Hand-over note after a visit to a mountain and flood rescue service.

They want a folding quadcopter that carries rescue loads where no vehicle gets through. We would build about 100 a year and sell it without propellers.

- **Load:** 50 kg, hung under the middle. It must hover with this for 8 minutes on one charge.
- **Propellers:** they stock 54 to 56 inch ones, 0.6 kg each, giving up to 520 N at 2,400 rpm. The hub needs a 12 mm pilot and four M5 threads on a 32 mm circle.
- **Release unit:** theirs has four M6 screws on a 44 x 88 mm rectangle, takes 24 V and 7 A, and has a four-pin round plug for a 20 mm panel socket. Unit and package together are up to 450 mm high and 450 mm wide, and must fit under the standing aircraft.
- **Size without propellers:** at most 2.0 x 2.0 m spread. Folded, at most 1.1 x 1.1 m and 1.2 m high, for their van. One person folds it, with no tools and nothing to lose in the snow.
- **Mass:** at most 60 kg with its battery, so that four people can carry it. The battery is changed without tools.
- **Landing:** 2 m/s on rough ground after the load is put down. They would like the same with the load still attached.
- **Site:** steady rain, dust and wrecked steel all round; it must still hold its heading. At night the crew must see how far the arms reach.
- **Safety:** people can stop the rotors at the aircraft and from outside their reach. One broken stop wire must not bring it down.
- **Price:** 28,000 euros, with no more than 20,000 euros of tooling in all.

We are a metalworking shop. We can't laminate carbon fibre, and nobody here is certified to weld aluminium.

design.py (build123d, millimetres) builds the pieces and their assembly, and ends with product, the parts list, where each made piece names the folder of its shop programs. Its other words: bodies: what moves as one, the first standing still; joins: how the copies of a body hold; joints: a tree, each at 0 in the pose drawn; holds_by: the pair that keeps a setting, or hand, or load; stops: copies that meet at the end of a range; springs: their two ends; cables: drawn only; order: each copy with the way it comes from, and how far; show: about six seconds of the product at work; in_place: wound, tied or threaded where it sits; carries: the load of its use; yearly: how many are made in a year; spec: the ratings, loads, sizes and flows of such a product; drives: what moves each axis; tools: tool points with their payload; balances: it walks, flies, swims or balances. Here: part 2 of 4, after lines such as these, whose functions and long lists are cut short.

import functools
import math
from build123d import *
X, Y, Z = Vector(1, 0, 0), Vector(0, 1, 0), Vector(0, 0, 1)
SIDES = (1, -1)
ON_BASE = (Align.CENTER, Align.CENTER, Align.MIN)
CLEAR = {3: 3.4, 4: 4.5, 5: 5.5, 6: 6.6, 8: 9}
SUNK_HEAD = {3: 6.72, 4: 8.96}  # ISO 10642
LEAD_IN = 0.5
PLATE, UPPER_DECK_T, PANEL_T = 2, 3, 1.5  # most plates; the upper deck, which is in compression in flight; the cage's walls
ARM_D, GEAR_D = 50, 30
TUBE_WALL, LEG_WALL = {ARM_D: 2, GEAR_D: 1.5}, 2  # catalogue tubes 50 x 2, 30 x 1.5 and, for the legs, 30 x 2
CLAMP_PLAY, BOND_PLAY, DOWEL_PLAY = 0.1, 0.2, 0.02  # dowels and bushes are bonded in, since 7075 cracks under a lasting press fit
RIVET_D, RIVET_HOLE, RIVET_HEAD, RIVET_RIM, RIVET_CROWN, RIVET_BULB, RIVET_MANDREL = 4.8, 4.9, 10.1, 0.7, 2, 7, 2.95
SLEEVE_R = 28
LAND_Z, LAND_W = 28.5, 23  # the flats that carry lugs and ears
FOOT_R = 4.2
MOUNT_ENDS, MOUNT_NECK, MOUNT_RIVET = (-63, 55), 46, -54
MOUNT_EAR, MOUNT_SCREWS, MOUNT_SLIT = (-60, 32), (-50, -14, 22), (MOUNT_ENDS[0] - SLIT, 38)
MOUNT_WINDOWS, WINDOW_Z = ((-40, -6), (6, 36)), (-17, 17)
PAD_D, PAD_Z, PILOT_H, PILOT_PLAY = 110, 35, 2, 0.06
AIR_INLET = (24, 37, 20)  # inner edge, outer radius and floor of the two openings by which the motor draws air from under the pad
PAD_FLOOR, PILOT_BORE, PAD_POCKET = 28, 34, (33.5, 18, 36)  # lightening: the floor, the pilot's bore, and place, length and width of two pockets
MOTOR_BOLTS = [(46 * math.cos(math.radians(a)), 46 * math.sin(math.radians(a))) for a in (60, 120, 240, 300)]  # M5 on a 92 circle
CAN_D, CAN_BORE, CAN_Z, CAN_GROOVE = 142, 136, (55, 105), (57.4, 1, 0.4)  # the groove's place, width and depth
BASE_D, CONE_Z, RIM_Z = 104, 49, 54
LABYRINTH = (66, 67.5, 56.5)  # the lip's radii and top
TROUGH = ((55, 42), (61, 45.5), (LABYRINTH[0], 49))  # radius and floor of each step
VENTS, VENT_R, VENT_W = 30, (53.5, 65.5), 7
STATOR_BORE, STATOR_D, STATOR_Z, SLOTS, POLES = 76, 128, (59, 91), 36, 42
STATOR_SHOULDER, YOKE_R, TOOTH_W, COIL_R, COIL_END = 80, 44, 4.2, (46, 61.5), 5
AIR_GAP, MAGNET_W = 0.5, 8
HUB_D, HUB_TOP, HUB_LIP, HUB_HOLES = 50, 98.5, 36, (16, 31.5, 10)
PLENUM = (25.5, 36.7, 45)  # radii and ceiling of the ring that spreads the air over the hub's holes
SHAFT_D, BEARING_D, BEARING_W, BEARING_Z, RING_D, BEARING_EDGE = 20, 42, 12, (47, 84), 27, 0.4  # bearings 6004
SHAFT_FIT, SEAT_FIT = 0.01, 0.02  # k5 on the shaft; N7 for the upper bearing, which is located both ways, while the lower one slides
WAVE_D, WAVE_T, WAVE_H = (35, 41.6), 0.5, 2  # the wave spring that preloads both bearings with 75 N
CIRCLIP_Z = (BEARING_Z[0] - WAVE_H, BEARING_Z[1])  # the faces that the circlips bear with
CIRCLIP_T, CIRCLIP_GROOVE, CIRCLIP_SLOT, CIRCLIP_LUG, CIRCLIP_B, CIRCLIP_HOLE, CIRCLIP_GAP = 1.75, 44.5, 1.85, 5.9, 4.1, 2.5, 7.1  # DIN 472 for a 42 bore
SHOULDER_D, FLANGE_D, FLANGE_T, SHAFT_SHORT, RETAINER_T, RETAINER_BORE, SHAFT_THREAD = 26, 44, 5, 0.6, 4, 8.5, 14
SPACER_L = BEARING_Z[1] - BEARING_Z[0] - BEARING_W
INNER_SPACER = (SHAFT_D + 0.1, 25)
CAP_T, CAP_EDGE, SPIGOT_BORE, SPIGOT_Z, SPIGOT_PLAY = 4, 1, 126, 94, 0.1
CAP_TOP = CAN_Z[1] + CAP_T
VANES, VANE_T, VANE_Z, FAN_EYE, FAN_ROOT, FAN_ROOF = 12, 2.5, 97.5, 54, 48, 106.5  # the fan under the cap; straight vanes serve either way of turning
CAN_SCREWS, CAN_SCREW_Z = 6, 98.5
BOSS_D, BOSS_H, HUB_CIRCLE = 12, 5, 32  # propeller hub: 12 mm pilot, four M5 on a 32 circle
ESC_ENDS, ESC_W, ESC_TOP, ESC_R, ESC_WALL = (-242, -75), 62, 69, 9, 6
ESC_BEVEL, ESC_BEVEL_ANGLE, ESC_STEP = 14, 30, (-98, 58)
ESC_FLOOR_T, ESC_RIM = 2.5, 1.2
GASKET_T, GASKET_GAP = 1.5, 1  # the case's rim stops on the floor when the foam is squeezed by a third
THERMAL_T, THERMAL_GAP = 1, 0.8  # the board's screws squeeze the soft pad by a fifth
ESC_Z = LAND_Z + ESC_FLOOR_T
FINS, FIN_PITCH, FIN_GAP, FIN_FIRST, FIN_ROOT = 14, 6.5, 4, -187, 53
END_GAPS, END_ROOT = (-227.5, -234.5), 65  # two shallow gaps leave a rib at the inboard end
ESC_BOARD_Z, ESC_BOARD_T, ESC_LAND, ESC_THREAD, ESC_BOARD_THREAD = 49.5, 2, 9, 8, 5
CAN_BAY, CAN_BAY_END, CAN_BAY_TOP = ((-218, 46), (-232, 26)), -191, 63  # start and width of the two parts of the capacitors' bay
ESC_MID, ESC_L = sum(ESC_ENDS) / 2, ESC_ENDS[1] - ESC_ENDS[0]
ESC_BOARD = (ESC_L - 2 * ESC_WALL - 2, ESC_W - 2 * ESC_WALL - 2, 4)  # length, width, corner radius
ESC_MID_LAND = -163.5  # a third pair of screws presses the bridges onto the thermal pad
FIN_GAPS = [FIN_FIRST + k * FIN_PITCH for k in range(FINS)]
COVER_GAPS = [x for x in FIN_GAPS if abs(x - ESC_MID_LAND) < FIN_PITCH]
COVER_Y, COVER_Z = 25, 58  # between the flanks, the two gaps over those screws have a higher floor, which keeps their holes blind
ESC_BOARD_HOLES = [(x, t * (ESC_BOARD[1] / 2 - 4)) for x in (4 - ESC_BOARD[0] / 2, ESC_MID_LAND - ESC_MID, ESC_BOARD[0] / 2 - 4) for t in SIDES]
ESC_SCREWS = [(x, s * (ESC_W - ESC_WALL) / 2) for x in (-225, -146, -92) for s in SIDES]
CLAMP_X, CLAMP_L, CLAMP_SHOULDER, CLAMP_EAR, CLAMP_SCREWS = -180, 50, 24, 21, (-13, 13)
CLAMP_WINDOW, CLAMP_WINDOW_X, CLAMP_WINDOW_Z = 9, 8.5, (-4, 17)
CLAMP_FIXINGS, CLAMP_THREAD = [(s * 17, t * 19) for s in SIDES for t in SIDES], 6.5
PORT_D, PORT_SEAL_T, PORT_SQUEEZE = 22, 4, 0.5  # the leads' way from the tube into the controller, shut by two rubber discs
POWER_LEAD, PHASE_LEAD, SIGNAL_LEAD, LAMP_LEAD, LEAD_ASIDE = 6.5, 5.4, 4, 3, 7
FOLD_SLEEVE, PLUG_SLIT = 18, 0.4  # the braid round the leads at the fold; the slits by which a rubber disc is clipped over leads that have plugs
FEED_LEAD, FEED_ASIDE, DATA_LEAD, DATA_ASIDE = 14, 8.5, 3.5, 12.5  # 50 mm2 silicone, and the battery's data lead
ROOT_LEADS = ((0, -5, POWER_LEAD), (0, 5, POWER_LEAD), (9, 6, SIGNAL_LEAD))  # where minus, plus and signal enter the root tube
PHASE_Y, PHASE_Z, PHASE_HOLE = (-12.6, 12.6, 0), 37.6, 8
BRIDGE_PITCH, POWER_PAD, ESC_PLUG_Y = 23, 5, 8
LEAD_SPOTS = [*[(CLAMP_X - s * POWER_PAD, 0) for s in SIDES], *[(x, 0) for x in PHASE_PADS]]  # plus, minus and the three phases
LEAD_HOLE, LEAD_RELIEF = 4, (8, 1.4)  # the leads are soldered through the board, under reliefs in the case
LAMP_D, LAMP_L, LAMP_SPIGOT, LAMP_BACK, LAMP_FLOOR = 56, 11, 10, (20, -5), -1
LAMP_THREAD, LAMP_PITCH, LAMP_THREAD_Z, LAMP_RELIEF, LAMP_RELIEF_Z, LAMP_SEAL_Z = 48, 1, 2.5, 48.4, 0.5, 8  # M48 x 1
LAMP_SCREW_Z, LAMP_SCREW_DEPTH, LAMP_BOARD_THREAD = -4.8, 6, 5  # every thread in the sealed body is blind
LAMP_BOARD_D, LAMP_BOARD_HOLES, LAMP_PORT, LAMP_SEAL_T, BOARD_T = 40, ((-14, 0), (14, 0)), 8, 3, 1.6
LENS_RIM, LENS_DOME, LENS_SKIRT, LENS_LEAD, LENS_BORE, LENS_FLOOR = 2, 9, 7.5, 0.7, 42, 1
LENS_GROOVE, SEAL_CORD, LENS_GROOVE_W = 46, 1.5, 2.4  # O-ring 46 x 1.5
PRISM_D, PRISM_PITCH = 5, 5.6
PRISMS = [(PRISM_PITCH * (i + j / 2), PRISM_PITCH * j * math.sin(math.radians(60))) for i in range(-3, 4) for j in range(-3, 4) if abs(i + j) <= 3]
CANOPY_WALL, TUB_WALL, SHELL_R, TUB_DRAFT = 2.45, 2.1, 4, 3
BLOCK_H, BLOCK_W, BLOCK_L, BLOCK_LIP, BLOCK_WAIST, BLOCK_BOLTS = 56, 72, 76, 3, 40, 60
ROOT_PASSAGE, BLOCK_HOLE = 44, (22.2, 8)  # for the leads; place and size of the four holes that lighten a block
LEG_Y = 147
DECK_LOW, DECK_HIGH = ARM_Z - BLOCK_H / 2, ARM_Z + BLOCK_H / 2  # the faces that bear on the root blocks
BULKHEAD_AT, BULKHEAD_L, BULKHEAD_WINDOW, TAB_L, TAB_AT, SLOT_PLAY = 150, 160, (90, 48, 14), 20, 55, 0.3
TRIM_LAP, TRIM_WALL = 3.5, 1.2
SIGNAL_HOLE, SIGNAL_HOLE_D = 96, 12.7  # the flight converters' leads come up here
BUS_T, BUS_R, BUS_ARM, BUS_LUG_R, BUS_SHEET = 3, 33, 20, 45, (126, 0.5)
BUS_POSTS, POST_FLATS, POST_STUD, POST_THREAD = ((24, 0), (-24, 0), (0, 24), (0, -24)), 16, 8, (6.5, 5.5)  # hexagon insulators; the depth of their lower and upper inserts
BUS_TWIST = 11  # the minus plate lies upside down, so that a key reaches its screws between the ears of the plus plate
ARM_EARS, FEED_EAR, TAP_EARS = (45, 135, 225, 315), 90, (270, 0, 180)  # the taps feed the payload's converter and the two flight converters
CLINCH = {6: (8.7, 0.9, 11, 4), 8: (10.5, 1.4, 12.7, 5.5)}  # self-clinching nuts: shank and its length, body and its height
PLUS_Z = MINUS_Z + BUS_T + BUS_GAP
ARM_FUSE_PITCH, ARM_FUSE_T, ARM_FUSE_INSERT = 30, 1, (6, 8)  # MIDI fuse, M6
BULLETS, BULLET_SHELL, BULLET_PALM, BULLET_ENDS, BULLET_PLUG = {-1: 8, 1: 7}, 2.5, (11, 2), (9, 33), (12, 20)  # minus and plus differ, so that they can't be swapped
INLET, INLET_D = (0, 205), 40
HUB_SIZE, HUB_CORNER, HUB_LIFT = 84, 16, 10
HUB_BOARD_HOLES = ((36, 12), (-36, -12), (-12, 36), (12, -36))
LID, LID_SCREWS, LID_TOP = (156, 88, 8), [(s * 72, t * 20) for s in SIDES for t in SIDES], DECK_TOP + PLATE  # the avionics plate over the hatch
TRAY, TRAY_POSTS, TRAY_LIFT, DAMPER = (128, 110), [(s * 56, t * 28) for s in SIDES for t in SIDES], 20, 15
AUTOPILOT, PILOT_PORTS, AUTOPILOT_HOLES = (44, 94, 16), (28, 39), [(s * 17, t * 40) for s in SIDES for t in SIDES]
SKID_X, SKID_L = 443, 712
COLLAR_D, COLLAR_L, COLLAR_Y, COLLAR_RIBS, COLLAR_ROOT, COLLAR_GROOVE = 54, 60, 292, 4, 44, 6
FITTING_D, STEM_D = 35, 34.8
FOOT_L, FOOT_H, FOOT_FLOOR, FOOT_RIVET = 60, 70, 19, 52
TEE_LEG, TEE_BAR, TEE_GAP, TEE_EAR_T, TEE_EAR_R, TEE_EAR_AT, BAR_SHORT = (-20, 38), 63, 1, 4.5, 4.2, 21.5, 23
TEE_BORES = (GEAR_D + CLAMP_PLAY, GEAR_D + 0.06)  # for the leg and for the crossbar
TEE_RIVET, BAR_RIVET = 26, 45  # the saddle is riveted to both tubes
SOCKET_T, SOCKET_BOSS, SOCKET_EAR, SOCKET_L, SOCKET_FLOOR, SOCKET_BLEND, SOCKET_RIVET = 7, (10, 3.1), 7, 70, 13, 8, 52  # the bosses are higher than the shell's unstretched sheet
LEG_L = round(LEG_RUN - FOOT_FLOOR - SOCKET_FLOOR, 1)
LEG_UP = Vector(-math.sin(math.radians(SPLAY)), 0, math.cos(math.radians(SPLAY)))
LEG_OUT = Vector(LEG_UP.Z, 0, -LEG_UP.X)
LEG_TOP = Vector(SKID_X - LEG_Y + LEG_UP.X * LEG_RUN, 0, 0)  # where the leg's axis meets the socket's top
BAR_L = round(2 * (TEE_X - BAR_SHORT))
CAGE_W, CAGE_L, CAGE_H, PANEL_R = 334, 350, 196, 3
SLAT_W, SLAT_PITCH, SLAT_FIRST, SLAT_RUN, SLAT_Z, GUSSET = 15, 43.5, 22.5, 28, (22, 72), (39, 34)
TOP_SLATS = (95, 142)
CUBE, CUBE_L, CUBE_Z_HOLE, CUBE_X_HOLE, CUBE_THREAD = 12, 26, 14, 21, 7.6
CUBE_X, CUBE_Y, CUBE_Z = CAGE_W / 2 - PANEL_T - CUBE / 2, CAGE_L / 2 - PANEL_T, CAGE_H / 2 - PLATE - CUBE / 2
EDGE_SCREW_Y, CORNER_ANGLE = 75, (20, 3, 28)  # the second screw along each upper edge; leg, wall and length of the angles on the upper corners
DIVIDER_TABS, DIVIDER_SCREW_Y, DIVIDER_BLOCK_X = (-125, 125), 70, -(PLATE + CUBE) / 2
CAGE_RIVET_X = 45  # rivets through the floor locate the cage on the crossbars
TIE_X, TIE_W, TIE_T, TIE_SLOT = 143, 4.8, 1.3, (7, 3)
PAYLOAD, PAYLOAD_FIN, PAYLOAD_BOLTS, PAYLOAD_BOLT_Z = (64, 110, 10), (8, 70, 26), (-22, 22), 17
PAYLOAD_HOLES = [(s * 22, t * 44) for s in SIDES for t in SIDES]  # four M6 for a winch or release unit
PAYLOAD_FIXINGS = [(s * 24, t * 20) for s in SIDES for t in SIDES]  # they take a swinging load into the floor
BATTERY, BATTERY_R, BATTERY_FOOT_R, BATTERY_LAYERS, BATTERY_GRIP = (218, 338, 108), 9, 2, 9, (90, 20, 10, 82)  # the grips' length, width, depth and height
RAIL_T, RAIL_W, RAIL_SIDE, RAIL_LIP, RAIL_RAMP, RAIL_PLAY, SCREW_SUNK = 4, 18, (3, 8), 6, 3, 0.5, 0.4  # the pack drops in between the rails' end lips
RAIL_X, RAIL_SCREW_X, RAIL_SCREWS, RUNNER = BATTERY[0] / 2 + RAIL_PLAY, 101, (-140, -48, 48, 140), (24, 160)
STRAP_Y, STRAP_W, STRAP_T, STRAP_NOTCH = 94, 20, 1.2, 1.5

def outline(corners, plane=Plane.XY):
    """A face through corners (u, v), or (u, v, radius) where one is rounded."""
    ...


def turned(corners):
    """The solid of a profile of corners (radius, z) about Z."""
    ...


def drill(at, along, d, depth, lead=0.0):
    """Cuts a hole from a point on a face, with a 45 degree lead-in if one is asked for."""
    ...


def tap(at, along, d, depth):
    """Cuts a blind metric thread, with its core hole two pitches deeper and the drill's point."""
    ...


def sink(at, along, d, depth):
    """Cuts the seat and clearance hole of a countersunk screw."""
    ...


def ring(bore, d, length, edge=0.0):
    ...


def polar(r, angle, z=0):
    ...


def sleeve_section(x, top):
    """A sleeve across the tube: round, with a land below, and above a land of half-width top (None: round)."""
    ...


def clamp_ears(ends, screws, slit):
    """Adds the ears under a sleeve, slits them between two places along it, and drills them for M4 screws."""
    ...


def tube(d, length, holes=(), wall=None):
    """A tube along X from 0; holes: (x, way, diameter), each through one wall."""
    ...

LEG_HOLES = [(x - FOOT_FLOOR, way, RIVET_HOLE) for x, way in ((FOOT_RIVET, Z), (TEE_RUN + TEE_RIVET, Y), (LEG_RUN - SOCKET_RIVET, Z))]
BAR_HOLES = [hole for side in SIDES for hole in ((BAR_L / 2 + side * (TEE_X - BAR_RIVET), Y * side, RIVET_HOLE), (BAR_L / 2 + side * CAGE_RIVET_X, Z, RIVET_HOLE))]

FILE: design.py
# ---------------------------------------------------------------- motor


def make_motor_mount():
    with BuildPart() as mount:
        extrude(sleeve_section(MOUNT_ENDS[0], None), amount=MOUNT_ENDS[1] - MOUNT_ENDS[0], dir=X)
        extrude(sleeve_section(0, SLEEVE_R), amount=MOUNT_NECK, both=True)
        with BuildSketch(Plane.XY.offset(LAND_Z)):
            Circle(PAD_D / 2)
            Rectangle(2 * MOUNT_NECK, PAD_D + 2, mode=Mode.INTERSECT)
            with Locations(*MOTOR_BOLTS):
                Circle(CLEAR[5] / 2, mode=Mode.SUBTRACT)
        extrude(amount=PAD_Z - LAND_Z)
        r, top = (BEARING_D - PILOT_PLAY) / 2, PAD_Z + PILOT_H
        add(turned([(0, PAD_Z), (r, PAD_Z), (r, top - LEAD_IN), (r - LEAD_IN, top), (0, top)]))  # centres the motor
        with BuildSketch(Plane.XY.offset(PAD_FLOOR)):
            Circle(PILOT_BORE / 2)
            with PolarLocations(PAD_POCKET[0], 2):
                RectangleRounded(*PAD_POCKET[1:], 6)
        extrude(amount=top - PAD_FLOOR, mode=Mode.SUBTRACT)
        with BuildSketch(Plane.XY.offset(AIR_INLET[2])) as inlets:
            Circle(AIR_INLET[1])
            Rectangle(PAD_D, 2 * AIR_INLET[0], mode=Mode.SUBTRACT)
            fillet(inlets.vertices(), FOOT_R)
        extrude(amount=PAD_Z - AIR_INLET[2], mode=Mode.SUBTRACT)
        drill((MOUNT_ENDS[0], 0, 0), X, ARM_D + CLAMP_PLAY, MOUNT_ENDS[1] - MOUNT_ENDS[0], LEAD_IN)
        with BuildSketch(Plane.XZ):
            for a, b in MOUNT_WINDOWS:
                with Locations(((a + b) / 2, sum(WINDOW_Z) / 2)):
                    RectangleRounded(b - a, WINDOW_Z[1] - WINDOW_Z[0], 6)
        extrude(amount=SLEEVE_R + 1, both=True, mode=Mode.SUBTRACT)
        clamp_ears(MOUNT_EAR, MOUNT_SCREWS, MOUNT_SLIT)
        drill((MOUNT_RIVET, -SLEEVE_R, 0), Y, RIVET_HOLE, 2 * SLEEVE_R)
        drill((MOUNT_ENDS[1] + LAMP_SCREW_Z, -SLEEVE_R, 0), Y, CLEAR[3], 2 * SLEEVE_R)
    return mount.part


BEARING_TOP, HUB_TURN = BEARING_Z[1] + BEARING_W, 180 / HUB_HOLES[0]
BASE_HUB = [(HUB_D / 2 - LEAD_IN, HUB_TOP), (HUB_D / 2, HUB_TOP - LEAD_IN), (HUB_D / 2, STATOR_Z[1]), (STATOR_BORE / 2 - 0.03 - LEAD_IN, STATOR_Z[1]), (STATOR_BORE / 2 - 0.03, STATOR_Z[1] - LEAD_IN),
            (STATOR_BORE / 2 - 0.03, STATOR_Z[0]), (STATOR_SHOULDER / 2, STATOR_Z[0])]
BASE_RIM = [(LABYRINTH[1], LABYRINTH[2]), (LABYRINTH[1], RIM_Z), (CAN_D / 2, RIM_Z), (CAN_D / 2, CONE_Z), (BASE_D / 2, PAD_Z)]
BASE_BORE = [(BEARING_D / 2 + LEAD_IN, PAD_Z), (BEARING_D / 2, PAD_Z + LEAD_IN), (BEARING_D / 2, BEARING_Z[1] - CIRCLIP_SLOT), ((BEARING_D - SEAT_FIT) / 2, BEARING_Z[1]), ((BEARING_D - SEAT_FIT) / 2, BEARING_TOP),
             (HUB_LIP / 2, BEARING_TOP), (HUB_LIP / 2, HUB_TOP)]


def make_motor_base():
    """The fan in the bell draws air from under the mount's pad up through the hub, and drives it down through the windings and out of the vents."""
    with BuildPart() as base:
        add(turned([*BASE_HUB, (STATOR_SHOULDER / 2, LABYRINTH[2]), *BASE_RIM, *BASE_BORE]))
        for r, floor in TROUGH:
            add(Pos(0, 0, floor) * ring(STATOR_SHOULDER, 2 * r, LABYRINTH[2] - floor), mode=Mode.SUBTRACT)
        for z in CIRCLIP_Z:
            drill((0, 0, z), -Z, CIRCLIP_GROOVE, CIRCLIP_SLOT)
        with BuildSketch():
            with PolarLocations(sum(VENT_R) / 2, VENTS):
                SlotOverall(VENT_R[1] - VENT_R[0], VENT_W)
            with PolarLocations(HUB_HOLES[1], HUB_HOLES[0], HUB_TURN):
                Circle(HUB_HOLES[2] / 2)
            with Locations(*MOTOR_BOLTS):
                Circle(5 / 2)
        extrude(amount=HUB_TOP, mode=Mode.SUBTRACT)
        add(ring(2 * PLENUM[0], 2 * PLENUM[1], PLENUM[2]), mode=Mode.SUBTRACT)
    return base.part


def make_rotor_ring():
    with BuildPart() as can:
        add(Pos(0, 0, CAN_Z[0]) * ring(CAN_BORE, CAN_D, CAN_Z[1] - CAN_Z[0], LEAD_IN))
        add(Pos(0, 0, CAN_GROOVE[0]) * ring(CAN_D - 2 * CAN_GROOVE[2], CAN_D + 1, CAN_GROOVE[1]), mode=Mode.SUBTRACT)
        for k in range(CAN_SCREWS):
            sink(polar(CAN_D / 2, 360 * k / CAN_SCREWS, CAN_SCREW_Z), polar(-1, 360 * k / CAN_SCREWS), 3, 4)
    return can.part


SPIGOT_R = (CAN_BORE - SPIGOT_PLAY) / 2
CAP_OUTSIDE = [(SPIGOT_R - LEAD_IN, SPIGOT_Z), (SPIGOT_R, SPIGOT_Z + LEAD_IN), (SPIGOT_R, CAN_Z[1]), (CAN_D / 2, CAN_Z[1]), (CAN_D / 2, CAP_TOP - CAP_EDGE), (CAN_D / 2 - CAP_EDGE, CAP_TOP)]


CAP_INSIDE = [(SPIGOT_BORE / 2, SPIGOT_Z), (SPIGOT_BORE / 2, VANE_Z), (FAN_EYE / 2, VANE_Z), (FAN_EYE / 2, CAN_Z[1])]


def fan_passages():
    """The room between the vanes; the first passage lies along +x."""
    with BuildSketch() as passages:
        Circle(SPIGOT_BORE / 2)
        Circle(FAN_ROOT / 2, mode=Mode.SUBTRACT)
        with PolarLocations(SPIGOT_BORE / 2 - 20, VANES, 180 / VANES):
            Rectangle(50, VANE_T, mode=Mode.SUBTRACT)
        fillet(passages.vertices(), FOOT_R)
    return passages.sketch


def make_bell_cap():
    with BuildPart() as cap:
        add(turned([*CAP_OUTSIDE, (BOSS_D / 2, CAP_TOP), (BOSS_D / 2, CAN_Z[1]), *CAP_INSIDE[::-1]]))
        extrude(fan_passages(), amount=FAN_ROOF, dir=Z, mode=Mode.SUBTRACT)
        for k in range(4):
            sink(polar(HUB_CIRCLE / 2, 45 + 90 * k, CAP_TOP), -Z, 4, CAP_T)
            drill(polar(HUB_CIRCLE / 2, 90 * k, CAP_TOP), -Z, CLEAR[5], CAP_T)
        for k in range(CAN_SCREWS):
            drill(polar(CAN_BORE / 2, 360 * k / CAN_SCREWS, CAN_SCREW_Z), polar(-1, 360 * k / CAN_SCREWS), 3, 6)
    return cap.part


SHAFT_END, SHAFT_R = BEARING_Z[0] + SHAFT_SHORT, (SHAFT_D + SHAFT_FIT) / 2
SHAFT_BELOW = [(SHAFT_R - LEAD_IN, SHAFT_END), (SHAFT_R, SHAFT_END + LEAD_IN), (SHAFT_R, BEARING_TOP), (SHOULDER_D / 2, BEARING_TOP), (SHOULDER_D / 2, CAN_Z[1] - FLANGE_T), (FLANGE_D / 2, CAN_Z[1] - FLANGE_T)]
SHAFT_ABOVE = [(BOSS_D / 2 - 1, CAP_TOP + BOSS_H), (BOSS_D / 2 - 0.015, CAP_TOP + BOSS_H - 1), (BOSS_D / 2 - 0.015, CAN_Z[1]), (FLANGE_D / 2, CAN_Z[1])]


def make_rotor_shaft():
    with BuildPart() as shaft:
        add(turned([(0, SHAFT_END), *SHAFT_BELOW, *SHAFT_ABOVE[::-1], (0, CAP_TOP + BOSS_H)]))
        for k in range(4):
            drill(polar(HUB_CIRCLE / 2, 45 + 90 * k, CAN_Z[1]), -Z, 4, FLANGE_T)
            drill(polar(HUB_CIRCLE / 2, 90 * k, CAN_Z[1]), -Z, 5, FLANGE_T)
        tap((0, 0, SHAFT_END), Z, 8, SHAFT_THREAD)
    return shaft.part


def make_inner_spacer():
    return ring(*INNER_SPACER, SPACER_L)


def make_thrust_retainer():
    return ring(RETAINER_BORE, SHOULDER_D, RETAINER_T)


def stator_teeth():
    with BuildSketch() as teeth:
        with PolarLocations((YOKE_R + STATOR_D / 2) / 2 - 1, SLOTS):
            Rectangle(STATOR_D / 2 - YOKE_R, TOOTH_W)
    return teeth.sketch


def make_stator_core():
    with BuildPart() as core:
        with BuildSketch(Plane.XY.offset(STATOR_Z[0])):
            Circle(STATOR_D / 2)
            Circle(STATOR_D / 2 - 2.3, mode=Mode.SUBTRACT)
            with PolarLocations(STATOR_D / 2, SLOTS, 180 / SLOTS):
                Rectangle(8, 2.5, mode=Mode.SUBTRACT)
            add(stator_teeth())
            Circle(YOKE_R)
            Circle(STATOR_BORE / 2, mode=Mode.SUBTRACT)
        extrude(amount=STATOR_Z[1] - STATOR_Z[0])
    return core.part


def make_stator_winding():
    stack = STATOR_Z[1] - STATOR_Z[0]
    with BuildPart() as coil:
        with BuildSketch(Plane.YZ.offset(COIL_R[0])):
            with Locations((0, sum(STATOR_Z) / 2)):
                SlotOverall(stack + 2 * COIL_END, 7.6, rotation=90)
                Rectangle(TOOTH_W + 0.1, stack + 0.1, mode=Mode.SUBTRACT)
        extrude(amount=COIL_R[1] - COIL_R[0])
    with BuildPart() as winding:
        add(Pos(0, 0, STATOR_Z[0] - COIL_END - 1.5) * ring(2 * COIL_R[1] - 8, 2 * COIL_R[1] - 1, 2.5))  # the ring that joins the coils into three phases
        with PolarLocations(0, SLOTS):
            add(coil.part)
    return winding.part


def make_magnet_ring():
    with BuildPart() as magnets:
        with BuildSketch(Plane.XY.offset(STATOR_Z[0])):
            Circle(CAN_BORE / 2 - 0.05)
            Circle(STATOR_D / 2 + AIR_GAP, mode=Mode.SUBTRACT)
            with PolarLocations(STATOR_D / 2, POLES):
                Rectangle(6.6, math.pi * STATOR_D / POLES - MAGNET_W, mode=Mode.SUBTRACT)
        extrude(amount=STATOR_Z[1] - STATOR_Z[0])
    return magnets.part


# ---------------------------------------------------------------- speed controller and lamp


def make_controller_clamp():
    with BuildPart() as clamp:
        extrude(sleeve_section(0, CLAMP_SHOULDER), amount=CLAMP_L / 2, both=True)
        drill((-CLAMP_L / 2, 0, 0), X, ARM_D + CLAMP_PLAY, CLAMP_L, LEAD_IN)
        with BuildSketch(Plane.XZ):
            with Locations(*[(s * CLAMP_WINDOW_X, sum(CLAMP_WINDOW_Z) / 2) for s in SIDES]):
                SlotOverall(CLAMP_WINDOW_Z[1] - CLAMP_WINDOW_Z[0], CLAMP_WINDOW, rotation=90)
        extrude(amount=SLEEVE_R + 1, both=True, mode=Mode.SUBTRACT)
        clamp_ears((-CLAMP_EAR, CLAMP_EAR), CLAMP_SCREWS, (-CLAMP_L, CLAMP_L))
        drill((0, 0, LAND_Z), -Z, PORT_D, LAND_Z / 2)
        for x, y in CLAMP_FIXINGS:
            tap((x, y, LAND_Z), -Z, 3, CLAMP_THREAD)
    return clamp.part


def controller_plan(inset=0, radius=ESC_R):
    with BuildSketch() as plan:
        with Locations((ESC_MID, 0)):
            RectangleRounded(ESC_L - 2 * inset, ESC_W - 2 * inset, radius)
    return plan.sketch


def make_controller_floor():
    with BuildPart() as floor:
        extrude(controller_plan(), amount=ESC_FLOOR_T)
        drill((CLAMP_X, 0, 0), Z, PORT_D, ESC_FLOOR_T)
        for x, y in ESC_SCREWS:
            drill((x, y, 0), Z, CLEAR[3], ESC_FLOOR_T)
        for x, y in CLAMP_FIXINGS:
            drill((CLAMP_X + x, y, 0), Z, CLEAR[3], ESC_FLOOR_T)
    return floor.part


def make_controller_gasket():
    """It lies inside the case's rim, and passes each screw on the inside."""
    with BuildPart() as gasket:
        with BuildSketch():
            add(controller_plan(ESC_RIM + 0.2, ESC_R - ESC_RIM - 0.2))
            with Locations((ESC_MID, 0)):
                RectangleRounded(ESC_L - 2 * ESC_WALL, ESC_W - 2 * ESC_WALL - 3, 4.2, mode=Mode.SUBTRACT)
            with Locations(*[(x, y + math.copysign(2, y)) for x, y in ESC_SCREWS]):
                SlotCenterToCenter(4, 3, rotation=90, mode=Mode.SUBTRACT)
        extrude(amount=GASKET_T)
    return gasket.part


def rubber_plug(hole, thick, leads, slit=False):
    """A disc that is squeezed into a hole, and so grips and seals the leads (x, y, diameter) that pass through it; the squeeze shuts its slits."""
    with BuildPart() as plug:
        with BuildSketch():
            Circle(hole / 2 + PORT_SQUEEZE)
            for x, y, d in leads:
                with Locations(Pos(x, y) * Rot(0, 0, math.degrees(math.atan2(y, x)))):
                    Circle(d / 2, mode=Mode.SUBTRACT)
                    if slit:
                        Rectangle(hole, PLUG_SLIT, align=(Align.MIN, Align.CENTER), mode=Mode.SUBTRACT)
        extrude(amount=thick)
    return plug.part


def make_lead_seal():
    return rubber_plug(PORT_D, PORT_SEAL_T, [*[(s * POWER_PAD, 0, POWER_LEAD) for s in SIDES], (0, LEAD_ASIDE, SIGNAL_LEAD), (0, -LEAD_ASIDE, LAMP_LEAD)], slit=True)


def make_root_grommet():
    """It anchors an arm's leads on the fixed side of the fold, and keeps out the rain that gets in there."""
    return rubber_plug(ROOT_PASSAGE, BLOCK_LIP, ROOT_LEADS, slit=True)


def make_lamp_seal():
    return rubber_plug(LAMP_PORT, LAMP_SEAL_T, [(0, 0, LAMP_LEAD)])


def board_lands(inset):
    """The controller's ceiling between the six lands that the board is screwed to."""
    length, width = ESC_L - 2 * (ESC_WALL + inset), ESC_W - 2 * (ESC_WALL + inset)
    bays = [(ESC_ENDS[0] + ESC_WALL + ESC_LAND, ESC_MID_LAND - ESC_LAND / 2), (ESC_MID_LAND + ESC_LAND / 2, ESC_ENDS[1] - ESC_WALL - ESC_LAND)]
    with BuildSketch() as ceiling:
        with Locations((ESC_MID, 0)):
            RectangleRounded(length, width - 2 * ESC_LAND, 4.2)
        for a, b in bays:
            with Locations(((a + b) / 2, 0)):
                RectangleRounded(b - a - 2 * inset, width, 4.2)
    return ceiling.sketch


def make_controller_case():
    with BuildPart() as case:
        extrude(Pos(0, 0, ESC_Z) * controller_plan(), amount=ESC_TOP - ESC_BEVEL - ESC_Z)
        run = ESC_BEVEL * math.tan(math.radians(ESC_BEVEL_ANGLE))
        loft([Pos(0, 0, ESC_TOP - ESC_BEVEL) * controller_plan(), Pos(0, 0, ESC_TOP) * controller_plan(run, ESC_R - run)], ruled=True)
        with Locations((ESC_STEP[0], 0, ESC_STEP[1])):
            Box(50, 2 * ESC_W, 20, align=(Align.MIN, Align.CENTER, Align.MIN), mode=Mode.SUBTRACT)
        with Locations(*[(x, 0, COVER_Z if x in COVER_GAPS else FIN_ROOT) for x in FIN_GAPS], *[(x, 0, END_ROOT) for x in END_GAPS]):
            Box(FIN_GAP, 2 * ESC_W, 20, align=ON_BASE, mode=Mode.SUBTRACT)
        with BuildSketch(Plane.XY.offset(FIN_ROOT)):
            with Locations(*[(x, s * ESC_W / 2) for x in COVER_GAPS for s in SIDES]):
                SlotCenterToCenter(ESC_W - 2 * COVER_Y, FIN_GAP, rotation=90)
        extrude(amount=COVER_Z - FIN_ROOT, mode=Mode.SUBTRACT)
        extrude(controller_plan(ESC_RIM, ESC_R - ESC_RIM), amount=ESC_Z + GASKET_GAP, mode=Mode.SUBTRACT)
        extrude(controller_plan(ESC_WALL, 4.2), amount=ESC_BOARD_Z, mode=Mode.SUBTRACT)
        extrude(board_lands(0), amount=ESC_BOARD_Z + THERMAL_GAP, mode=Mode.SUBTRACT)
        with BuildSketch():
            for start, width in CAN_BAY:
                with Locations(((start + CAN_BAY_END) / 2, 0)):
                    RectangleRounded(CAN_BAY_END - start, width, 4.2)
        extrude(amount=CAN_BAY_TOP, mode=Mode.SUBTRACT)
        for x, y in ESC_SCREWS:
            tap((x, y, ESC_Z + GASKET_GAP), Z, 3, ESC_THREAD)
        for x, y in ESC_BOARD_HOLES:
            tap((ESC_MID + x, y, ESC_BOARD_Z), Z, 3, ESC_BOARD_THREAD)
        for x, y in LEAD_SPOTS:
            drill((x, y, ESC_BOARD_Z + THERMAL_GAP), Z, *LEAD_RELIEF)
        for y in PHASE_Y:
            drill((ESC_ENDS[1], y, PHASE_Z), -X, PHASE_HOLE, ESC_WALL + 1)
    return case.part


def make_thermal_pad():  # very soft heat-conducting sheet, tacky on its upper face
    with BuildPart() as pad:
        extrude(board_lands(0.5), amount=THERMAL_T)
        split(bisect_by=Plane.YZ.offset(CAN_BAY_END + 1))
        for x, y in LEAD_SPOTS:
            drill((x, y, 0), Z, LEAD_RELIEF[0] - 1, THERMAL_T)
    return pad.part


def make_controller_board():
    with BuildPart() as board:
        with BuildSketch():
            RectangleRounded(*ESC_BOARD)
            with Locations(*ESC_BOARD_HOLES):
                Circle(3.2 / 2, mode=Mode.SUBTRACT)
        extrude(amount=ESC_BOARD_T)
        for x, y in LEAD_SPOTS:
            drill((x - ESC_MID, y, 0), Z, LEAD_HOLE, ESC_BOARD_T)
    return board.part


LAMP_R = ARM_D / 2 - 0.02
LAMP_BEHIND = [(LAMP_R - LEAD_IN, -LAMP_SPIGOT), (LAMP_R, LEAD_IN - LAMP_SPIGOT), (LAMP_R, 0), (LAMP_D / 2, 0)]


def make_lamp_body():
    with BuildPart() as body:
        add(turned([(0, -LAMP_SPIGOT), *LAMP_BEHIND, (LAMP_D / 2, LAMP_L), (0, LAMP_L)]))
        drill((0, 0, LAMP_L), -Z, LAMP_RELIEF, LAMP_L - LAMP_SEAL_Z, LEAD_IN)
        drill((0, 0, LAMP_L), -Z, LAMP_THREAD, LAMP_L - LAMP_THREAD_Z)
        drill((0, 0, LAMP_THREAD_Z), -Z, LAMP_RELIEF, LAMP_THREAD_Z - LAMP_RELIEF_Z)
        drill((0, 0, LAMP_L), -Z, LAMP_BOARD_D + 2, LAMP_L - LAMP_FLOOR)
        drill((0, 0, -LAMP_SPIGOT), Z, LAMP_BACK[0], LAMP_SPIGOT + LAMP_BACK[1])
        drill((0, 0, -LAMP_SPIGOT), Z, LAMP_PORT, LAMP_SPIGOT)
        for x, y in LAMP_BOARD_HOLES:
            tap((x, y, LAMP_FLOOR), -Z, 3, LAMP_BOARD_THREAD)
        for side in SIDES:
            tap((0, side * ARM_D / 2, LAMP_SCREW_Z), Y * -side, 3, LAMP_SCREW_DEPTH)
    return body.part


def make_lamp_board():
    with BuildPart() as board:
        with BuildSketch():
            Circle(LAMP_BOARD_D / 2)
            with Locations(*LAMP_BOARD_HOLES):
                Circle(3.2 / 2, mode=Mode.SUBTRACT)
        extrude(amount=BOARD_T)
    return board.part


LENS_R = ((LAMP_D / 2) ** 2 + LENS_DOME**2) / (2 * LENS_DOME)
PRISM_DEPTH = PRISM_D / 2 / math.tan(math.radians(60))


def make_lamp_lens():
    """Its own z = 0 is the face that seats on the lamp body."""
    with BuildPart() as lens:
        with BuildSketch(Plane.XZ):
            with BuildLine():
                Polyline((0, LENS_RIM + LENS_DOME), (0, LENS_FLOOR), (LENS_BORE / 2, LENS_FLOOR), (LENS_BORE / 2, -LENS_SKIRT), (LAMP_THREAD / 2 - LENS_LEAD, -LENS_SKIRT), (LAMP_THREAD / 2, LENS_LEAD - LENS_SKIRT),
                         (LAMP_THREAD / 2, -LENS_GROOVE_W), (LENS_GROOVE / 2, -LENS_GROOVE_W), (LENS_GROOVE / 2, 0), (LAMP_D / 2, 0), (LAMP_D / 2, LENS_RIM))
                RadiusArc((LAMP_D / 2, LENS_RIM), (0, LENS_RIM + LENS_DOME), -LENS_R)
            make_face()
        revolve(axis=Axis.Z)
        with Locations(*[(x, y, LENS_FLOOR) for x, y in PRISMS]):
            Cone(PRISM_D / 2, 0, PRISM_DEPTH, align=ON_BASE, mode=Mode.SUBTRACT)
    return lens.part


# ---------------------------------------------------------------- landing gear


def make_leg():
    return tube(GEAR_D, LEG_L, LEG_HOLES, LEG_WALL)


def make_crossbar():
    return tube(GEAR_D, BAR_L, BAR_HOLES)


def make_skid():
    return tube(GEAR_D, SKID_L)


SOCKET_BOLTS = [polar(BLOCK_BOLTS / math.sqrt(2), 90 * k) for k in range(4)]


def make_leg_socket():
    """Its own z = 0 is the flange's top; the leg leaves it downward and toward +x."""
    with BuildPart() as socket:
        with BuildSketch(Plane(LEG_TOP - LEG_UP * SOCKET_L, x_dir=Y, z_dir=LEG_UP)):
            Circle(FITTING_D / 2)
        extrude(amount=SOCKET_L + FITTING_D / 2)
        split(bisect_by=Plane.XY, keep=Keep.BOTTOM)
        with BuildSketch():
            RectangleRounded(BLOCK_BOLTS + 2 * SOCKET_EAR, BLOCK_BOLTS + 2 * SOCKET_EAR, SOCKET_EAR, rotation=45)
        extrude(amount=-SOCKET_T)
        fillet(socket.edges().filter_by(GeomType.ELLIPSE), SOCKET_BLEND)
        with Locations(*SOCKET_BOLTS):
            Cylinder(SOCKET_BOSS[0] / 2, SOCKET_BOSS[1], align=ON_BASE)  # they bear on the deck through the shell
        drill(LEG_TOP - LEG_UP * SOCKET_L, LEG_UP, GEAR_D + BOND_PLAY, SOCKET_L - SOCKET_FLOOR, LEAD_IN)
        drill(LEG_TOP - LEG_UP * SOCKET_RIVET, -LEG_OUT, RIVET_HOLE, FITTING_D / 2 + 0.5)
        for p in SOCKET_BOLTS:
            drill(p + Z * SOCKET_BOSS[1], -Z, 5, SOCKET_T + SOCKET_BOSS[1])
    return socket.part


def make_skid_tee():
    """The skid runs along its own y, the leg along its own z."""
    with BuildPart() as tee:
        Cylinder(FITTING_D / 2, FOOT_L, rotation=(90, 0, 0))
        Cylinder(STEM_D / 2, FOOT_H, align=ON_BASE)
        drill((0, -FOOT_L / 2, 0), Y, GEAR_D + BOND_PLAY, FOOT_L, LEAD_IN)
        drill((0, 0, FOOT_H), -Z, GEAR_D + BOND_PLAY, FOOT_H - FOOT_FLOOR, LEAD_IN)
        drill((0, 0, FOOT_RIVET), -X, RIVET_HOLE, FITTING_D)
    return tee.part


TEE_WEB_EAR = (TEE_LEG[1] - TEE_EAR_R - TEE_EAR_AT * LEG_UP.Z) / -LEG_UP.X  # its web runs out flush with the leg's sleeve
TEE_LEG_EARS, TEE_BAR_EARS = (-7, 31), ((TEE_WEB_EAR, 1), (TEE_BAR - TEE_EAR_R, 1), (22, -1), (TEE_BAR - TEE_EAR_R, -1))
TEE_EARS = [*[(LEG_UP * u + LEG_OUT * TEE_EAR_AT, LEG_OUT) for u in TEE_LEG_EARS], *[(Vector(-x, 0, side * TEE_EAR_AT), Z * side) for x, side in TEE_BAR_EARS]]
TEE_RIVETS = (LEG_UP * TEE_RIVET, X * -BAR_RIVET)

def tee_half(side, hole, rivets=()):
    """Half of the split tee between leg and crossbar, on that side of y = 0; the crossbar leaves toward -x."""
    with BuildPart() as half:
        with BuildSketch(Plane(LEG_UP * TEE_LEG[0], x_dir=Y * -side, z_dir=LEG_UP)):
            Circle(FITTING_D / 2)
        extrude(amount=TEE_LEG[1] - TEE_LEG[0])
        with BuildSketch(Plane((0, 0, 0), x_dir=Y * -side, z_dir=-X)):
            Circle(STEM_D / 2)
        extrude(amount=TEE_BAR)
        with BuildSketch(Plane.XZ):
            for at, out in TEE_EARS:
                with Locations((at.X - 3 * out.X, at.Z - 3 * out.Z)):
                    SlotCenterToCenter(6, 2 * TEE_EAR_R, rotation=math.degrees(math.atan2(out.Z, out.X)))
            ear = Vector(-TEE_WEB_EAR, 0, TEE_EAR_AT)
            add(outline([(p.X, p.Z) for p in (ear, ear + LEG_UP * TEE_EAR_R, LEG_UP * TEE_LEG[1], Vector(), X * ear.X)]))
        extrude(amount=TEE_GAP / 2 + TEE_EAR_T, both=True)
        split(bisect_by=Plane(Y * (side * TEE_GAP / 2), z_dir=Y * side))
        drill(LEG_UP * TEE_LEG[0], LEG_UP, TEE_BORES[0], TEE_LEG[1] - TEE_LEG[0])
        drill((0, 0, 0), -X, TEE_BORES[1], TEE_BAR)
        for at, _ in TEE_EARS:
            drill(at, Y * side, hole, TEE_GAP / 2 + TEE_EAR_T)
        for at in rivets:
            drill(at, Y * side, RIVET_HOLE, FITTING_D)
    return half.part


def make_tee_cap():
    return tee_half(-1, CLEAR[3])


def make_tee_saddle():
    return tee_half(1, 3, TEE_RIVETS)


COLLAR_BORE = GEAR_D - 1.2  # stretched by 4 %, it grips the skid


def make_skid_collar():
    rib = (COLLAR_L - (COLLAR_RIBS - 1) * COLLAR_GROOVE) / COLLAR_RIBS
    side = [(COLLAR_BORE / 2, -COLLAR_L / 2)]
    for k in range(COLLAR_RIBS):
        z = k * (rib + COLLAR_GROOVE) - COLLAR_L / 2
        side += [(COLLAR_ROOT / 2, z), (COLLAR_D / 2, z + 1, 2.5), (COLLAR_D / 2, z + rib - 1, 2.5), (COLLAR_ROOT / 2, z + rib)]
    return turned([*side, (COLLAR_BORE / 2, COLLAR_L / 2)])


# ---------------------------------------------------------------- cage


def slats(rows, turn=0):
    """Cuts a herringbone of slots, with a triangle in the middle of each row; rows: from where to where the slots rise."""
    with BuildSketch() as pattern:
        for up in SIDES:
            for side in SIDES:
                for k in range(3):
                    x = SLAT_FIRST + k * SLAT_PITCH
                    SlotArc(Edge.make_line((side * x, up * rows[0]), (side * (x + SLAT_RUN), up * rows[1])), SLAT_W)
            edge = rows[1] + SLAT_W / 2
            add(outline([(0, up * (edge - GUSSET[1]), 4), (GUSSET[0] / 2, up * edge, 4), (-GUSSET[0] / 2, up * edge, 4)]))
    add(Rot(0, 0, turn) * pattern.sketch, mode=Mode.SUBTRACT)


def corner_holes(u, v):
    with GridLocations(2 * u, 2 * v, 2, 2):
        Circle(CLEAR[4] / 2, mode=Mode.SUBTRACT)


def make_end_panel():
    with BuildPart() as panel:
        with BuildSketch():
            RectangleRounded(CAGE_W, CAGE_H, PANEL_R)
            slats(SLAT_Z)
            corner_holes(CUBE_X, CUBE_Z)
        extrude(amount=PANEL_T)
    return panel.part


def make_side_panel():  # its slots repeat those of the front
    with BuildPart() as panel:
        with BuildSketch():
            RectangleRounded(2 * CUBE_Y - SLOT_PLAY, CAGE_H, 1)
            slats(SLAT_Z)
            corner_holes(CUBE_Y - CUBE_X_HOLE, CUBE_Z)
            with Locations(*[(s * (EDGE_SCREW_Y - CUBE_X_HOLE + CUBE_Z_HOLE), CUBE_Z) for s in SIDES]):
                Circle(CLEAR[4] / 2, mode=Mode.SUBTRACT)
        extrude(amount=PANEL_T)
    return panel.part


def cage_plate():
    """What the cage's top and floor share."""
    RectangleRounded(CAGE_W - 2 * PANEL_T - SLOT_PLAY, 2 * CUBE_Y - SLOT_PLAY, 1)
    corner_holes(CUBE_X, CUBE_Y - CUBE_Z_HOLE)
    with Locations(*[(0, y) for y in DIVIDER_TABS]):
        Rectangle(PLATE + SLOT_PLAY, TAB_L + SLOT_PLAY, mode=Mode.SUBTRACT)
    with Locations(*[(DIVIDER_BLOCK_X, s * DIVIDER_SCREW_Y) for s in SIDES]):
        Circle(CLEAR[4] / 2, mode=Mode.SUBTRACT)


def make_cage_top():
    with BuildPart() as panel:
        with BuildSketch():
            cage_plate()
            slats(TOP_SLATS, 90)
            corner_holes(CUBE_X, EDGE_SCREW_Y)
            with Locations(*[(s * RAIL_SCREW_X, y) for s in SIDES for y in RAIL_SCREWS]):
                Circle(CLEAR[4] / 2, mode=Mode.SUBTRACT)
            with GridLocations(94, 84, 2, 3):
                RectangleRounded(46, 56, 16, mode=Mode.SUBTRACT)  # under the battery
        extrude(amount=PLATE)
    return panel.part


def make_cage_floor():
    with BuildPart() as panel:
        with BuildSketch():
            cage_plate()
            slats((TOP_SLATS[0] - 45, TOP_SLATS[1] - 22), 90)
            with Locations((PLATE / 2 + PAYLOAD_FIN[0] / 2, 0)):
                Rectangle(PAYLOAD_FIN[0] + 1, PAYLOAD_FIN[1] + 1, mode=Mode.SUBTRACT)
            with GridLocations(2 * TIE_X, 2 * LEG_Y, 2, 2):
                with GridLocations(0, GEAR_D + TIE_T, 1, 2):
                    Rectangle(*TIE_SLOT, mode=Mode.SUBTRACT)
            with GridLocations(2 * CAGE_RIVET_X, 2 * LEG_Y, 2, 2):
                Circle(RIVET_HOLE / 2, mode=Mode.SUBTRACT)
            with Locations(*PAYLOAD_FIXINGS):
                Circle(CLEAR[4] / 2, mode=Mode.SUBTRACT)
        extrude(amount=PLATE)
    return panel.part


def make_cage_divider():
    """It parts the two bays, and is the beam that the payload hangs from."""
    height = CAGE_H - 2 * PLATE
    with BuildPart() as panel:
        with BuildSketch():
            RectangleRounded(2 * CUBE_Y - SLOT_PLAY, height, 2)
            with Locations(*[(y, 0) for y in DIVIDER_TABS]):
                RectangleRounded(TAB_L, CAGE_H - 0.4, 0.8)
            corner_holes(DIVIDER_SCREW_Y + CUBE_X_HOLE - CUBE_Z_HOLE, CUBE_Z)
            with Locations((0, 12)):
                with GridLocations(104, 0, 3, 1):
                    RectangleRounded(72, 110, 24, mode=Mode.SUBTRACT)
            with Locations(*[(y, PAYLOAD_BOLT_Z - CAGE_H / 2) for y in PAYLOAD_BOLTS]):
                Circle(CLEAR[5] / 2, mode=Mode.SUBTRACT)
        extrude(amount=PLATE)
    return panel.part


def make_corner_block():
    """From its tapped end at y = 0 along +y."""
    with BuildPart() as block:
        Box(CUBE, CUBE_L, CUBE, align=(Align.CENTER, Align.MIN, Align.CENTER))
        tap((0, 0, 0), Y, 4, CUBE_THREAD)
        drill((0, CUBE_Z_HOLE, CUBE / 2), -Z, 4, CUBE)
        drill((CUBE / 2, CUBE_X_HOLE, 0), -X, 4, CUBE)
    return block.part


def make_payload_mount():
    """Its own z = 0 is the cage's underside; the fin rises beside the divider."""
    with BuildPart() as mount:
        with BuildSketch():
            RectangleRounded(*PAYLOAD[:2], 8)
            with Locations(*PAYLOAD_HOLES):
                Circle(6 / 2, mode=Mode.SUBTRACT)
            with Locations(*PAYLOAD_FIXINGS):
                Circle(4 / 2, mode=Mode.SUBTRACT)
        extrude(amount=-PAYLOAD[2])
        with Locations((PLATE / 2, 0, 0)):
            Box(*PAYLOAD_FIN, align=(Align.MIN, Align.CENTER, Align.MIN))
        for y in PAYLOAD_BOLTS:
            drill((PLATE / 2, y, PAYLOAD_BOLT_Z), X, 5, PAYLOAD_FIN[0])
    return mount.part


def make_cage_corner():
    """An angle over an upper edge of the cage, which lies along its own y; its legs run toward -x and -z. The slots let it serve on either hand."""
    leg, wall, length = CORNER_ANGLE
    with BuildPart() as angle:
        extrude(outline([(0, 0), (wall - leg, 0), (wall - leg, wall, 1), (wall, wall, wall), (wall, wall - leg, 1), (0, wall - leg)], Plane.XZ), amount=length / 2, both=True)
        for plane, place, turn in ((Plane.XY, (CUBE_X - CAGE_W / 2, 0), 90), (Plane.YZ, (0, CUBE_Z - CAGE_H / 2), 0)):
            with BuildSketch(plane):
                with Locations(place):
                    SlotCenterToCenter(CUBE_X_HOLE - CUBE_Z_HOLE, CLEAR[4], rotation=turn)
            extrude(amount=wall, mode=Mode.SUBTRACT)
    return angle.part


def make_battery_rail():
    """The pack slides over a lip and drops in between both; the straps pass under the rail. It lies on z = 0, toward +x of the pack's middle."""
    end, top = BATTERY[1] / 2 + RAIL_PLAY, RAIL_T + RAIL_LIP
    half = [(CAGE_L / 2, 0), (CAGE_L / 2, top - RAIL_RAMP), (CAGE_L / 2 - RAIL_RAMP, top), (end, top), (end, RAIL_T, 0.8)]
    with BuildPart() as rail:
        extrude(outline([*half, *[(-y, *rest) for y, *rest in half[::-1]]], Plane.YZ.offset(RAIL_X - RAIL_W)), amount=RAIL_W)
        with BuildSketch():
            with Locations((RAIL_X + RAIL_SIDE[0] / 2, 0)):
                Rectangle(RAIL_SIDE[0], CAGE_L)
        extrude(amount=RAIL_T + RAIL_SIDE[1])
        with Locations(*[(RAIL_X, s * STRAP_Y, 0) for s in SIDES]):
            Box(3 * RAIL_W, STRAP_W + 2, STRAP_NOTCH, align=ON_BASE, mode=Mode.SUBTRACT)
        for y in RAIL_SCREWS:
            drill((RAIL_SCREW_X, y, RAIL_T), -Z, SUNK_HEAD[4], SCREW_SUNK)
            sink((RAIL_SCREW_X, y, RAIL_T - SCREW_SUNK), -Z, 4, RAIL_T)
    return rail.part


def make_battery_runner():
    """It lies over the divider, which so carries the middle of the pack."""
    with BuildPart() as runner:
        with BuildSketch():
            RectangleRounded(*RUNNER, 4)
        extrude(amount=RAIL_T)
        chamfer(runner.edges().group_by(Axis.Z)[-1], 1)
        for s in SIDES:
            drill((0, s * DIVIDER_SCREW_Y, RAIL_T), -Z, SUNK_HEAD[4], SCREW_SUNK)
            sink((0, s * DIVIDER_SCREW_Y, RAIL_T - SCREW_SUNK), -Z, 4, RAIL_T)
    return runner.part


# ---------------------------------------------------------------- power and avionics

BUS_EARS = [(polar(BUS_LUG_R, angle - BUS_TWIST), 8 if angle == FEED_EAR else 6) for angle in (*ARM_EARS, FEED_EAR, *TAP_EARS)]  # place and thread


def make_bus_plate():
    with BuildPart() as bus:
        with BuildSketch():
            Circle(BUS_R)
            for at, thread in BUS_EARS:
                SlotArc(Edge.make_line((0, 0), at), BUS_ARM + 2 * (thread - 6))
                with Locations(at):
                    Circle(CLINCH[thread][0] / 2, mode=Mode.SUBTRACT)
            with Locations(*BUS_POSTS):
                Circle(CLEAR[5] / 2, mode=Mode.SUBTRACT)
        extrude(amount=BUS_T)
    return bus.part


def make_bus_sheet():
    """It insulates the deck under the bus plates."""
    with BuildPart() as sheet:
        with BuildSketch():
            Circle(BUS_SHEET[0] / 2)
            with Locations(*BUS_POSTS):
                Circle(0.6 * POST_FLATS, mode=Mode.SUBTRACT)
        extrude(amount=BUS_SHEET[1])
    return sheet.part


def make_avionics_plate():
    """Hub board and autopilot come off with it, which opens the hatch."""
    with BuildPart() as plate:
        with BuildSketch():
            RectangleRounded(*LID)
            with Locations(*TRAY_POSTS):
                Circle(CLEAR[4] / 2, mode=Mode.SUBTRACT)
            with Locations(*HUB_BOARD_HOLES, *LID_SCREWS):
                Circle(CLEAR[3] / 2, mode=Mode.SUBTRACT)
        extrude(amount=PLATE)
    return plate.part


HUB_OUTLINE = [(s * a, t * b) for s, t, way in ((1, 1, 1), (-1, 1, -1), (-1, -1, 1), (1, -1, -1)) for a, b in ((HUB_SIZE / 2, HUB_SIZE / 2 - HUB_CORNER), (HUB_SIZE / 2 - HUB_CORNER, HUB_SIZE / 2))[::way]]


def make_hub_board():
    with BuildPart() as board:
        extrude(outline(HUB_OUTLINE), amount=BOARD_T)
        for x, y in HUB_BOARD_HOLES:
            drill((x, y, 0), Z, 3.2, BOARD_T)
    return board.part


def make_autopilot_tray():
    with BuildPart() as tray:
        with BuildSketch():
            RectangleRounded(TRAY[0], 2 * TRAY_POSTS[0][1] + 16, 8)
            RectangleRounded(AUTOPILOT[0] + 10, TRAY[1] - 10, 8)
            with Locations(*TRAY_POSTS):
                Circle(CLEAR[4] / 2, mode=Mode.SUBTRACT)
            with Locations(*AUTOPILOT_HOLES):
                Circle(CLEAR[3] / 2, mode=Mode.SUBTRACT)
            with GridLocations(82, 0, 2, 1):
                RectangleRounded(24, 38, 8, mode=Mode.SUBTRACT)
        extrude(amount=PLATE)
    return tray.part


# ---------------------------------------------------------------- bought parts


@functools.cache
def make_screw(head, d, length):
    """ISO 4762 "cap", ISO 7380 "button" or ISO 10642 "sunk", with its hexagon socket."""
    tip = [(d / 2, 0.12 * d - length), (0.38 * d, -length), (0, -length)]
    if head == "cap":
        r, top = {3: 2.75, 4: 3.5, 5: 4.25}[d], d
        side = [(r - 0.1 * d, top), (r, 0.9 * top), (r, 0), (d / 2, 0)]
    elif head == "button":
        r, top = {3: 2.85, 4: 3.8, 5: 4.75, 6: 5.25, 8: 7}[d], 0.55 * d
        side = [(0.42 * r, top), (0.72 * r, 0.72 * top), (0.91 * r, 0.4 * top), (r, 0.15 * top), (r, 0), (d / 2, 0)]
    else:
        r, top = SUNK_HEAD[d] / 2, 0
        side = [(r, 0), (d / 2, d / 2 - r)]
    with BuildPart() as screw:
        add(turned([(0, top), *side, *tip]))
        with BuildSketch(Plane.XY.offset(top)):
            RegularPolygon(d * (0.4 if head == "cap" else 0.31), 6, major_radius=False)
        extrude(amount=-d * (0.55 if head == "cap" else 0.35), mode=Mode.SUBTRACT)
    return screw.part


def make_lock_nut():
    """ISO 10511 M4, on z = 0."""
    with BuildPart() as nut:
        add(make_standoff(4, 7, 3.2))
        add(turned([(2, 3.2), (3.3, 3.2), (2.8, 5), (2, 5)]))
    return nut.part


def make_set_screw(d, length):
    """ISO 4026, from its top face down."""
    with BuildPart() as screw:
        add(turned([(0, 0), (d / 2, 0), (d / 2, 0.12 * d - length), (0.38 * d, -length), (0, -length)]))
        with BuildSketch():
            RegularPolygon(d / 4, 6, major_radius=False)
        extrude(amount=-0.39 * d, mode=Mode.SUBTRACT)
    return screw.part


def make_wave_spring():
    """Three waves, at their working height."""
    wave = (WAVE_H - WAVE_T) / 2
    rims = [Edge.make_spline([polar(d / 2, a, wave + wave * math.cos(math.radians(3 * a))) for a in range(0, 360, 10)], periodic=True) for d in WAVE_D]
    with BuildPart() as spring:
        extrude(Face.make_surface_from_curves(*rims), amount=WAVE_T, dir=Z)
    return spring.part


def make_dowel(d, length):
    return turned([(0, 0), (0.4 * d, 0), (d / 2, 0.1 * d), (d / 2, length - 0.1 * d), (0.4 * d, length), (0, length)])


def make_rivet(grip):
    """Blind rivet 4.8, as set, with the stub of its mandrel driven out."""
    bore, back = RIVET_MANDREL / 2, -grip
    with BuildPart() as body:
        with BuildSketch(Plane.XZ):
            with BuildLine():
                Polyline((RIVET_HEAD / 2, RIVET_RIM), (RIVET_HEAD / 2, 0), (RIVET_D / 2, 0), (RIVET_D / 2, back))
                Spline((RIVET_D / 2, back), (RIVET_BULB / 2, back - 0.4 * RIVET_D), (0.54 * RIVET_D, back - RIVET_D), tangents=((1, 0), (-0.2, -1)))  # swollen by the mandrel
                Polyline((0.54 * RIVET_D, back - RIVET_D), (bore, back - RIVET_D), (bore, RIVET_CROWN))
                ThreePointArc((bore, RIVET_CROWN), (0.32 * RIVET_HEAD, RIVET_RIM + 0.72 * (RIVET_CROWN - RIVET_RIM)), (RIVET_HEAD / 2, RIVET_RIM))
            make_face()
        revolve(axis=Axis.Z)
    return body.part


def make_circlip():
    outer = CIRCLIP_GROOVE / 2  # it presses on the groove's floor
    reach, side = outer - CIRCLIP_LUG + CIRCLIP_HOLE, CIRCLIP_GAP / 2 + CIRCLIP_HOLE
    turn = math.asin(side / reach)
    with BuildPart() as clip:
        with BuildSketch() as flat:
            Circle(outer + CIRCLIP_B)
            with Locations((0, -0.2 * CIRCLIP_B)):
                Circle(outer - 0.8 * CIRCLIP_B, mode=Mode.SUBTRACT)  # off centre: the ring thins toward its lugs
            with Locations(Rot(0, 0, math.degrees(turn))):
                with Locations((-CIRCLIP_GAP / 4, -outer)):
                    Rectangle(2 * CIRCLIP_HOLE + CIRCLIP_GAP / 2, 2 * CIRCLIP_LUG)
            mirror(about=Plane.YZ)
            Circle(outer, mode=Mode.INTERSECT)
            Rectangle(CIRCLIP_GAP, 2 * outer, align=(Align.CENTER, Align.MAX), mode=Mode.SUBTRACT)
            fillet(flat.vertices(), 0.2 * CIRCLIP_B)
            with Locations(*[(s * side, -reach * math.cos(turn)) for s in SIDES]):
                Circle(CIRCLIP_HOLE / 2, mode=Mode.SUBTRACT)  # for the pliers
        extrude(amount=CIRCLIP_T)
    return clip.part


def make_grommet(hole, bore, panel, flange, lip):
    """From the panel's face at z = 0 down through it."""
    r, out, edge = hole / 2, flange / 2, 0.4 * lip
    return turned([(bore / 2, lip, edge / 2), (out, lip, edge), (out, 0, edge), (r, 0), (r, -panel), (out, -panel, edge), (out, -panel - lip, edge), (bore / 2, -panel - lip, edge / 2)])


def make_inlet_grommet():
    """Its three holes grip the battery's leads."""
    with BuildPart() as grommet:
        add(make_grommet(INLET_D + PORT_SQUEEZE, INLET_D - 6, TUB_WALL, INLET_D + 7, 2.2))
        with Locations((0, 0, -TUB_WALL / 2)):
            Cylinder(INLET_D / 2 - 1, TUB_WALL + 3)
            with GridLocations(2 * FEED_ASIDE, 0, 2, 1):
                Cylinder(FEED_LEAD / 2, 10, mode=Mode.SUBTRACT)
            with Locations((0, -DATA_ASIDE)):
                Cylinder(DATA_LEAD / 2, 10, mode=Mode.SUBTRACT)
    return grommet.part


def make_signal_bush():
    """From the deck's top at z = 0 down; its four fingers snap under the deck."""
    r, bore, barb, end = SIGNAL_HOLE_D / 2 - 0.1, 9.5 / 2, -UPPER_DECK_T - 0.2, -8.7
    with BuildPart() as bush:
        add(turned([(bore, 1.6, 0.8), (r + 1.1, 1.6, 0.6), (r + 1.1, 0), (r, 0), (r, barb), (r + 0.6, barb), (r - 0.4, end), (bore, end, 0.5)]))
        with Locations((0, 0, end)):
            with PolarLocations(r, 4):
                Box(4, 1.2, -end - 1, align=ON_BASE, mode=Mode.SUBTRACT)
    return bush.part


def make_edge_trim():
    """A U profile round a bulkhead's window."""
    width, height, r = BULKHEAD_WINDOW
    with BuildPart() as trim:
        with BuildSketch(Plane.XY.offset(-TRIM_WALL)):
            RectangleRounded(width + 2 * TRIM_LAP, height + 2 * TRIM_LAP, r + TRIM_LAP)
            RectangleRounded(width - 2 * TRIM_WALL, height - 2 * TRIM_WALL, r - TRIM_WALL, mode=Mode.SUBTRACT)
        extrude(amount=PLATE + 2 * TRIM_WALL)
        with BuildSketch():
            Rectangle(BULKHEAD_L, BLOCK_H)
            RectangleRounded(*BULKHEAD_WINDOW, mode=Mode.SUBTRACT)
        extrude(amount=PLATE, mode=Mode.SUBTRACT)
    return trim.part


def make_clinch_nut(d):
    shank, depth, body, height = CLINCH[d]
    return turned([(d / 2, -depth), (shank / 2, -depth), (shank / 2, 0), (body / 2, 0), (body / 2, height), (d / 2, height)])


def make_standoff(d, flats, length):
    """Hexagon standoff on z = 0, tapped through."""
    with BuildPart() as standoff:
        Cylinder(0.59 * flats, length, align=ON_BASE)
        chamfer(standoff.edges().filter_by(GeomType.CIRCLE), 0.08 * flats)
        with BuildSketch():
            RegularPolygon(flats / 2, 6, major_radius=False, rotation=30)
        extrude(amount=length, mode=Mode.INTERSECT)
        drill((0, 0, length), -Z, d, length)
    return standoff.part


FUSE_POST_H = PLUS_Z + BUS_T - DECK_LOW


def make_insulator(flats, height, top=(5, POST_THREAD[1]), stud=0):
    """A hexagon insulator on z = 0, with a tapped insert (thread, depth) above, and an M5 insert or stud below."""
    with BuildPart() as post:
        with BuildSketch():
            RegularPolygon(flats / 2, 6, major_radius=False)
        extrude(amount=height)
        drill((0, 0, height), -Z, *top)
        if stud:
            Cylinder(5 / 2, stud, align=(Align.CENTER, Align.CENTER, Align.MAX))
        else:
            drill((0, 0, 0), Z, 5, POST_THREAD[0])
    return post.part


def make_arm_fuse():
    """From its first bolt along +x."""
    with BuildPart() as fuse:
        with BuildSketch():
            SlotArc(Edge.make_line((0, 0), (ARM_FUSE_PITCH, 0)), 12)
            with Locations((0, 0), (ARM_FUSE_PITCH, 0)):
                Circle(3.2, mode=Mode.SUBTRACT)
        extrude(amount=ARM_FUSE_T)
        with Locations((ARM_FUSE_PITCH / 2, 0, 0)):
            Box(16, 12, 7, align=ON_BASE)
    return fuse.part


def bullet_axis(pole):
    """The height of a bus socket's axis over its palm's underside, which is its shell's radius."""
    return BULLETS[pole] / 2 + BULLET_SHELL


def make_bus_socket(pole):
    """A shrouded bullet socket whose palm lies on z = 0; its mouth faces +x."""
    r, (start, end) = bullet_axis(pole), BULLET_ENDS
    with BuildPart() as socket:
        with BuildSketch():
            SlotArc(Edge.make_line((0, 0), (start, 0)), BULLET_PALM[0])
            Circle(3.2, mode=Mode.SUBTRACT)
        extrude(amount=BULLET_PALM[1])
        with BuildSketch(Plane.YZ.offset(start)):
            with Locations((0, r)):
                RectangleRounded(2 * r, 2 * r, r - 2)
        extrude(amount=end - start)
        drill((end, 0, r), -X, BULLETS[pole], 14)
    return socket.part


def make_bullet_plug(d, pin, shell, length):
    """Its pin points to -z from the face that meets the socket."""
    return turned([(0, -pin), (d / 2 - 1, -pin), (d / 2, 1 - pin), (d / 2, 0), (shell / 2, 0), (shell / 2, length - 1), (shell / 2 - 1, length), (0, length)])


def make_bus_plug(pole):
    return make_bullet_plug(BULLETS[pole], BULLET_PLUG[0], 2 * bullet_axis(pole), BULLET_PLUG[1])
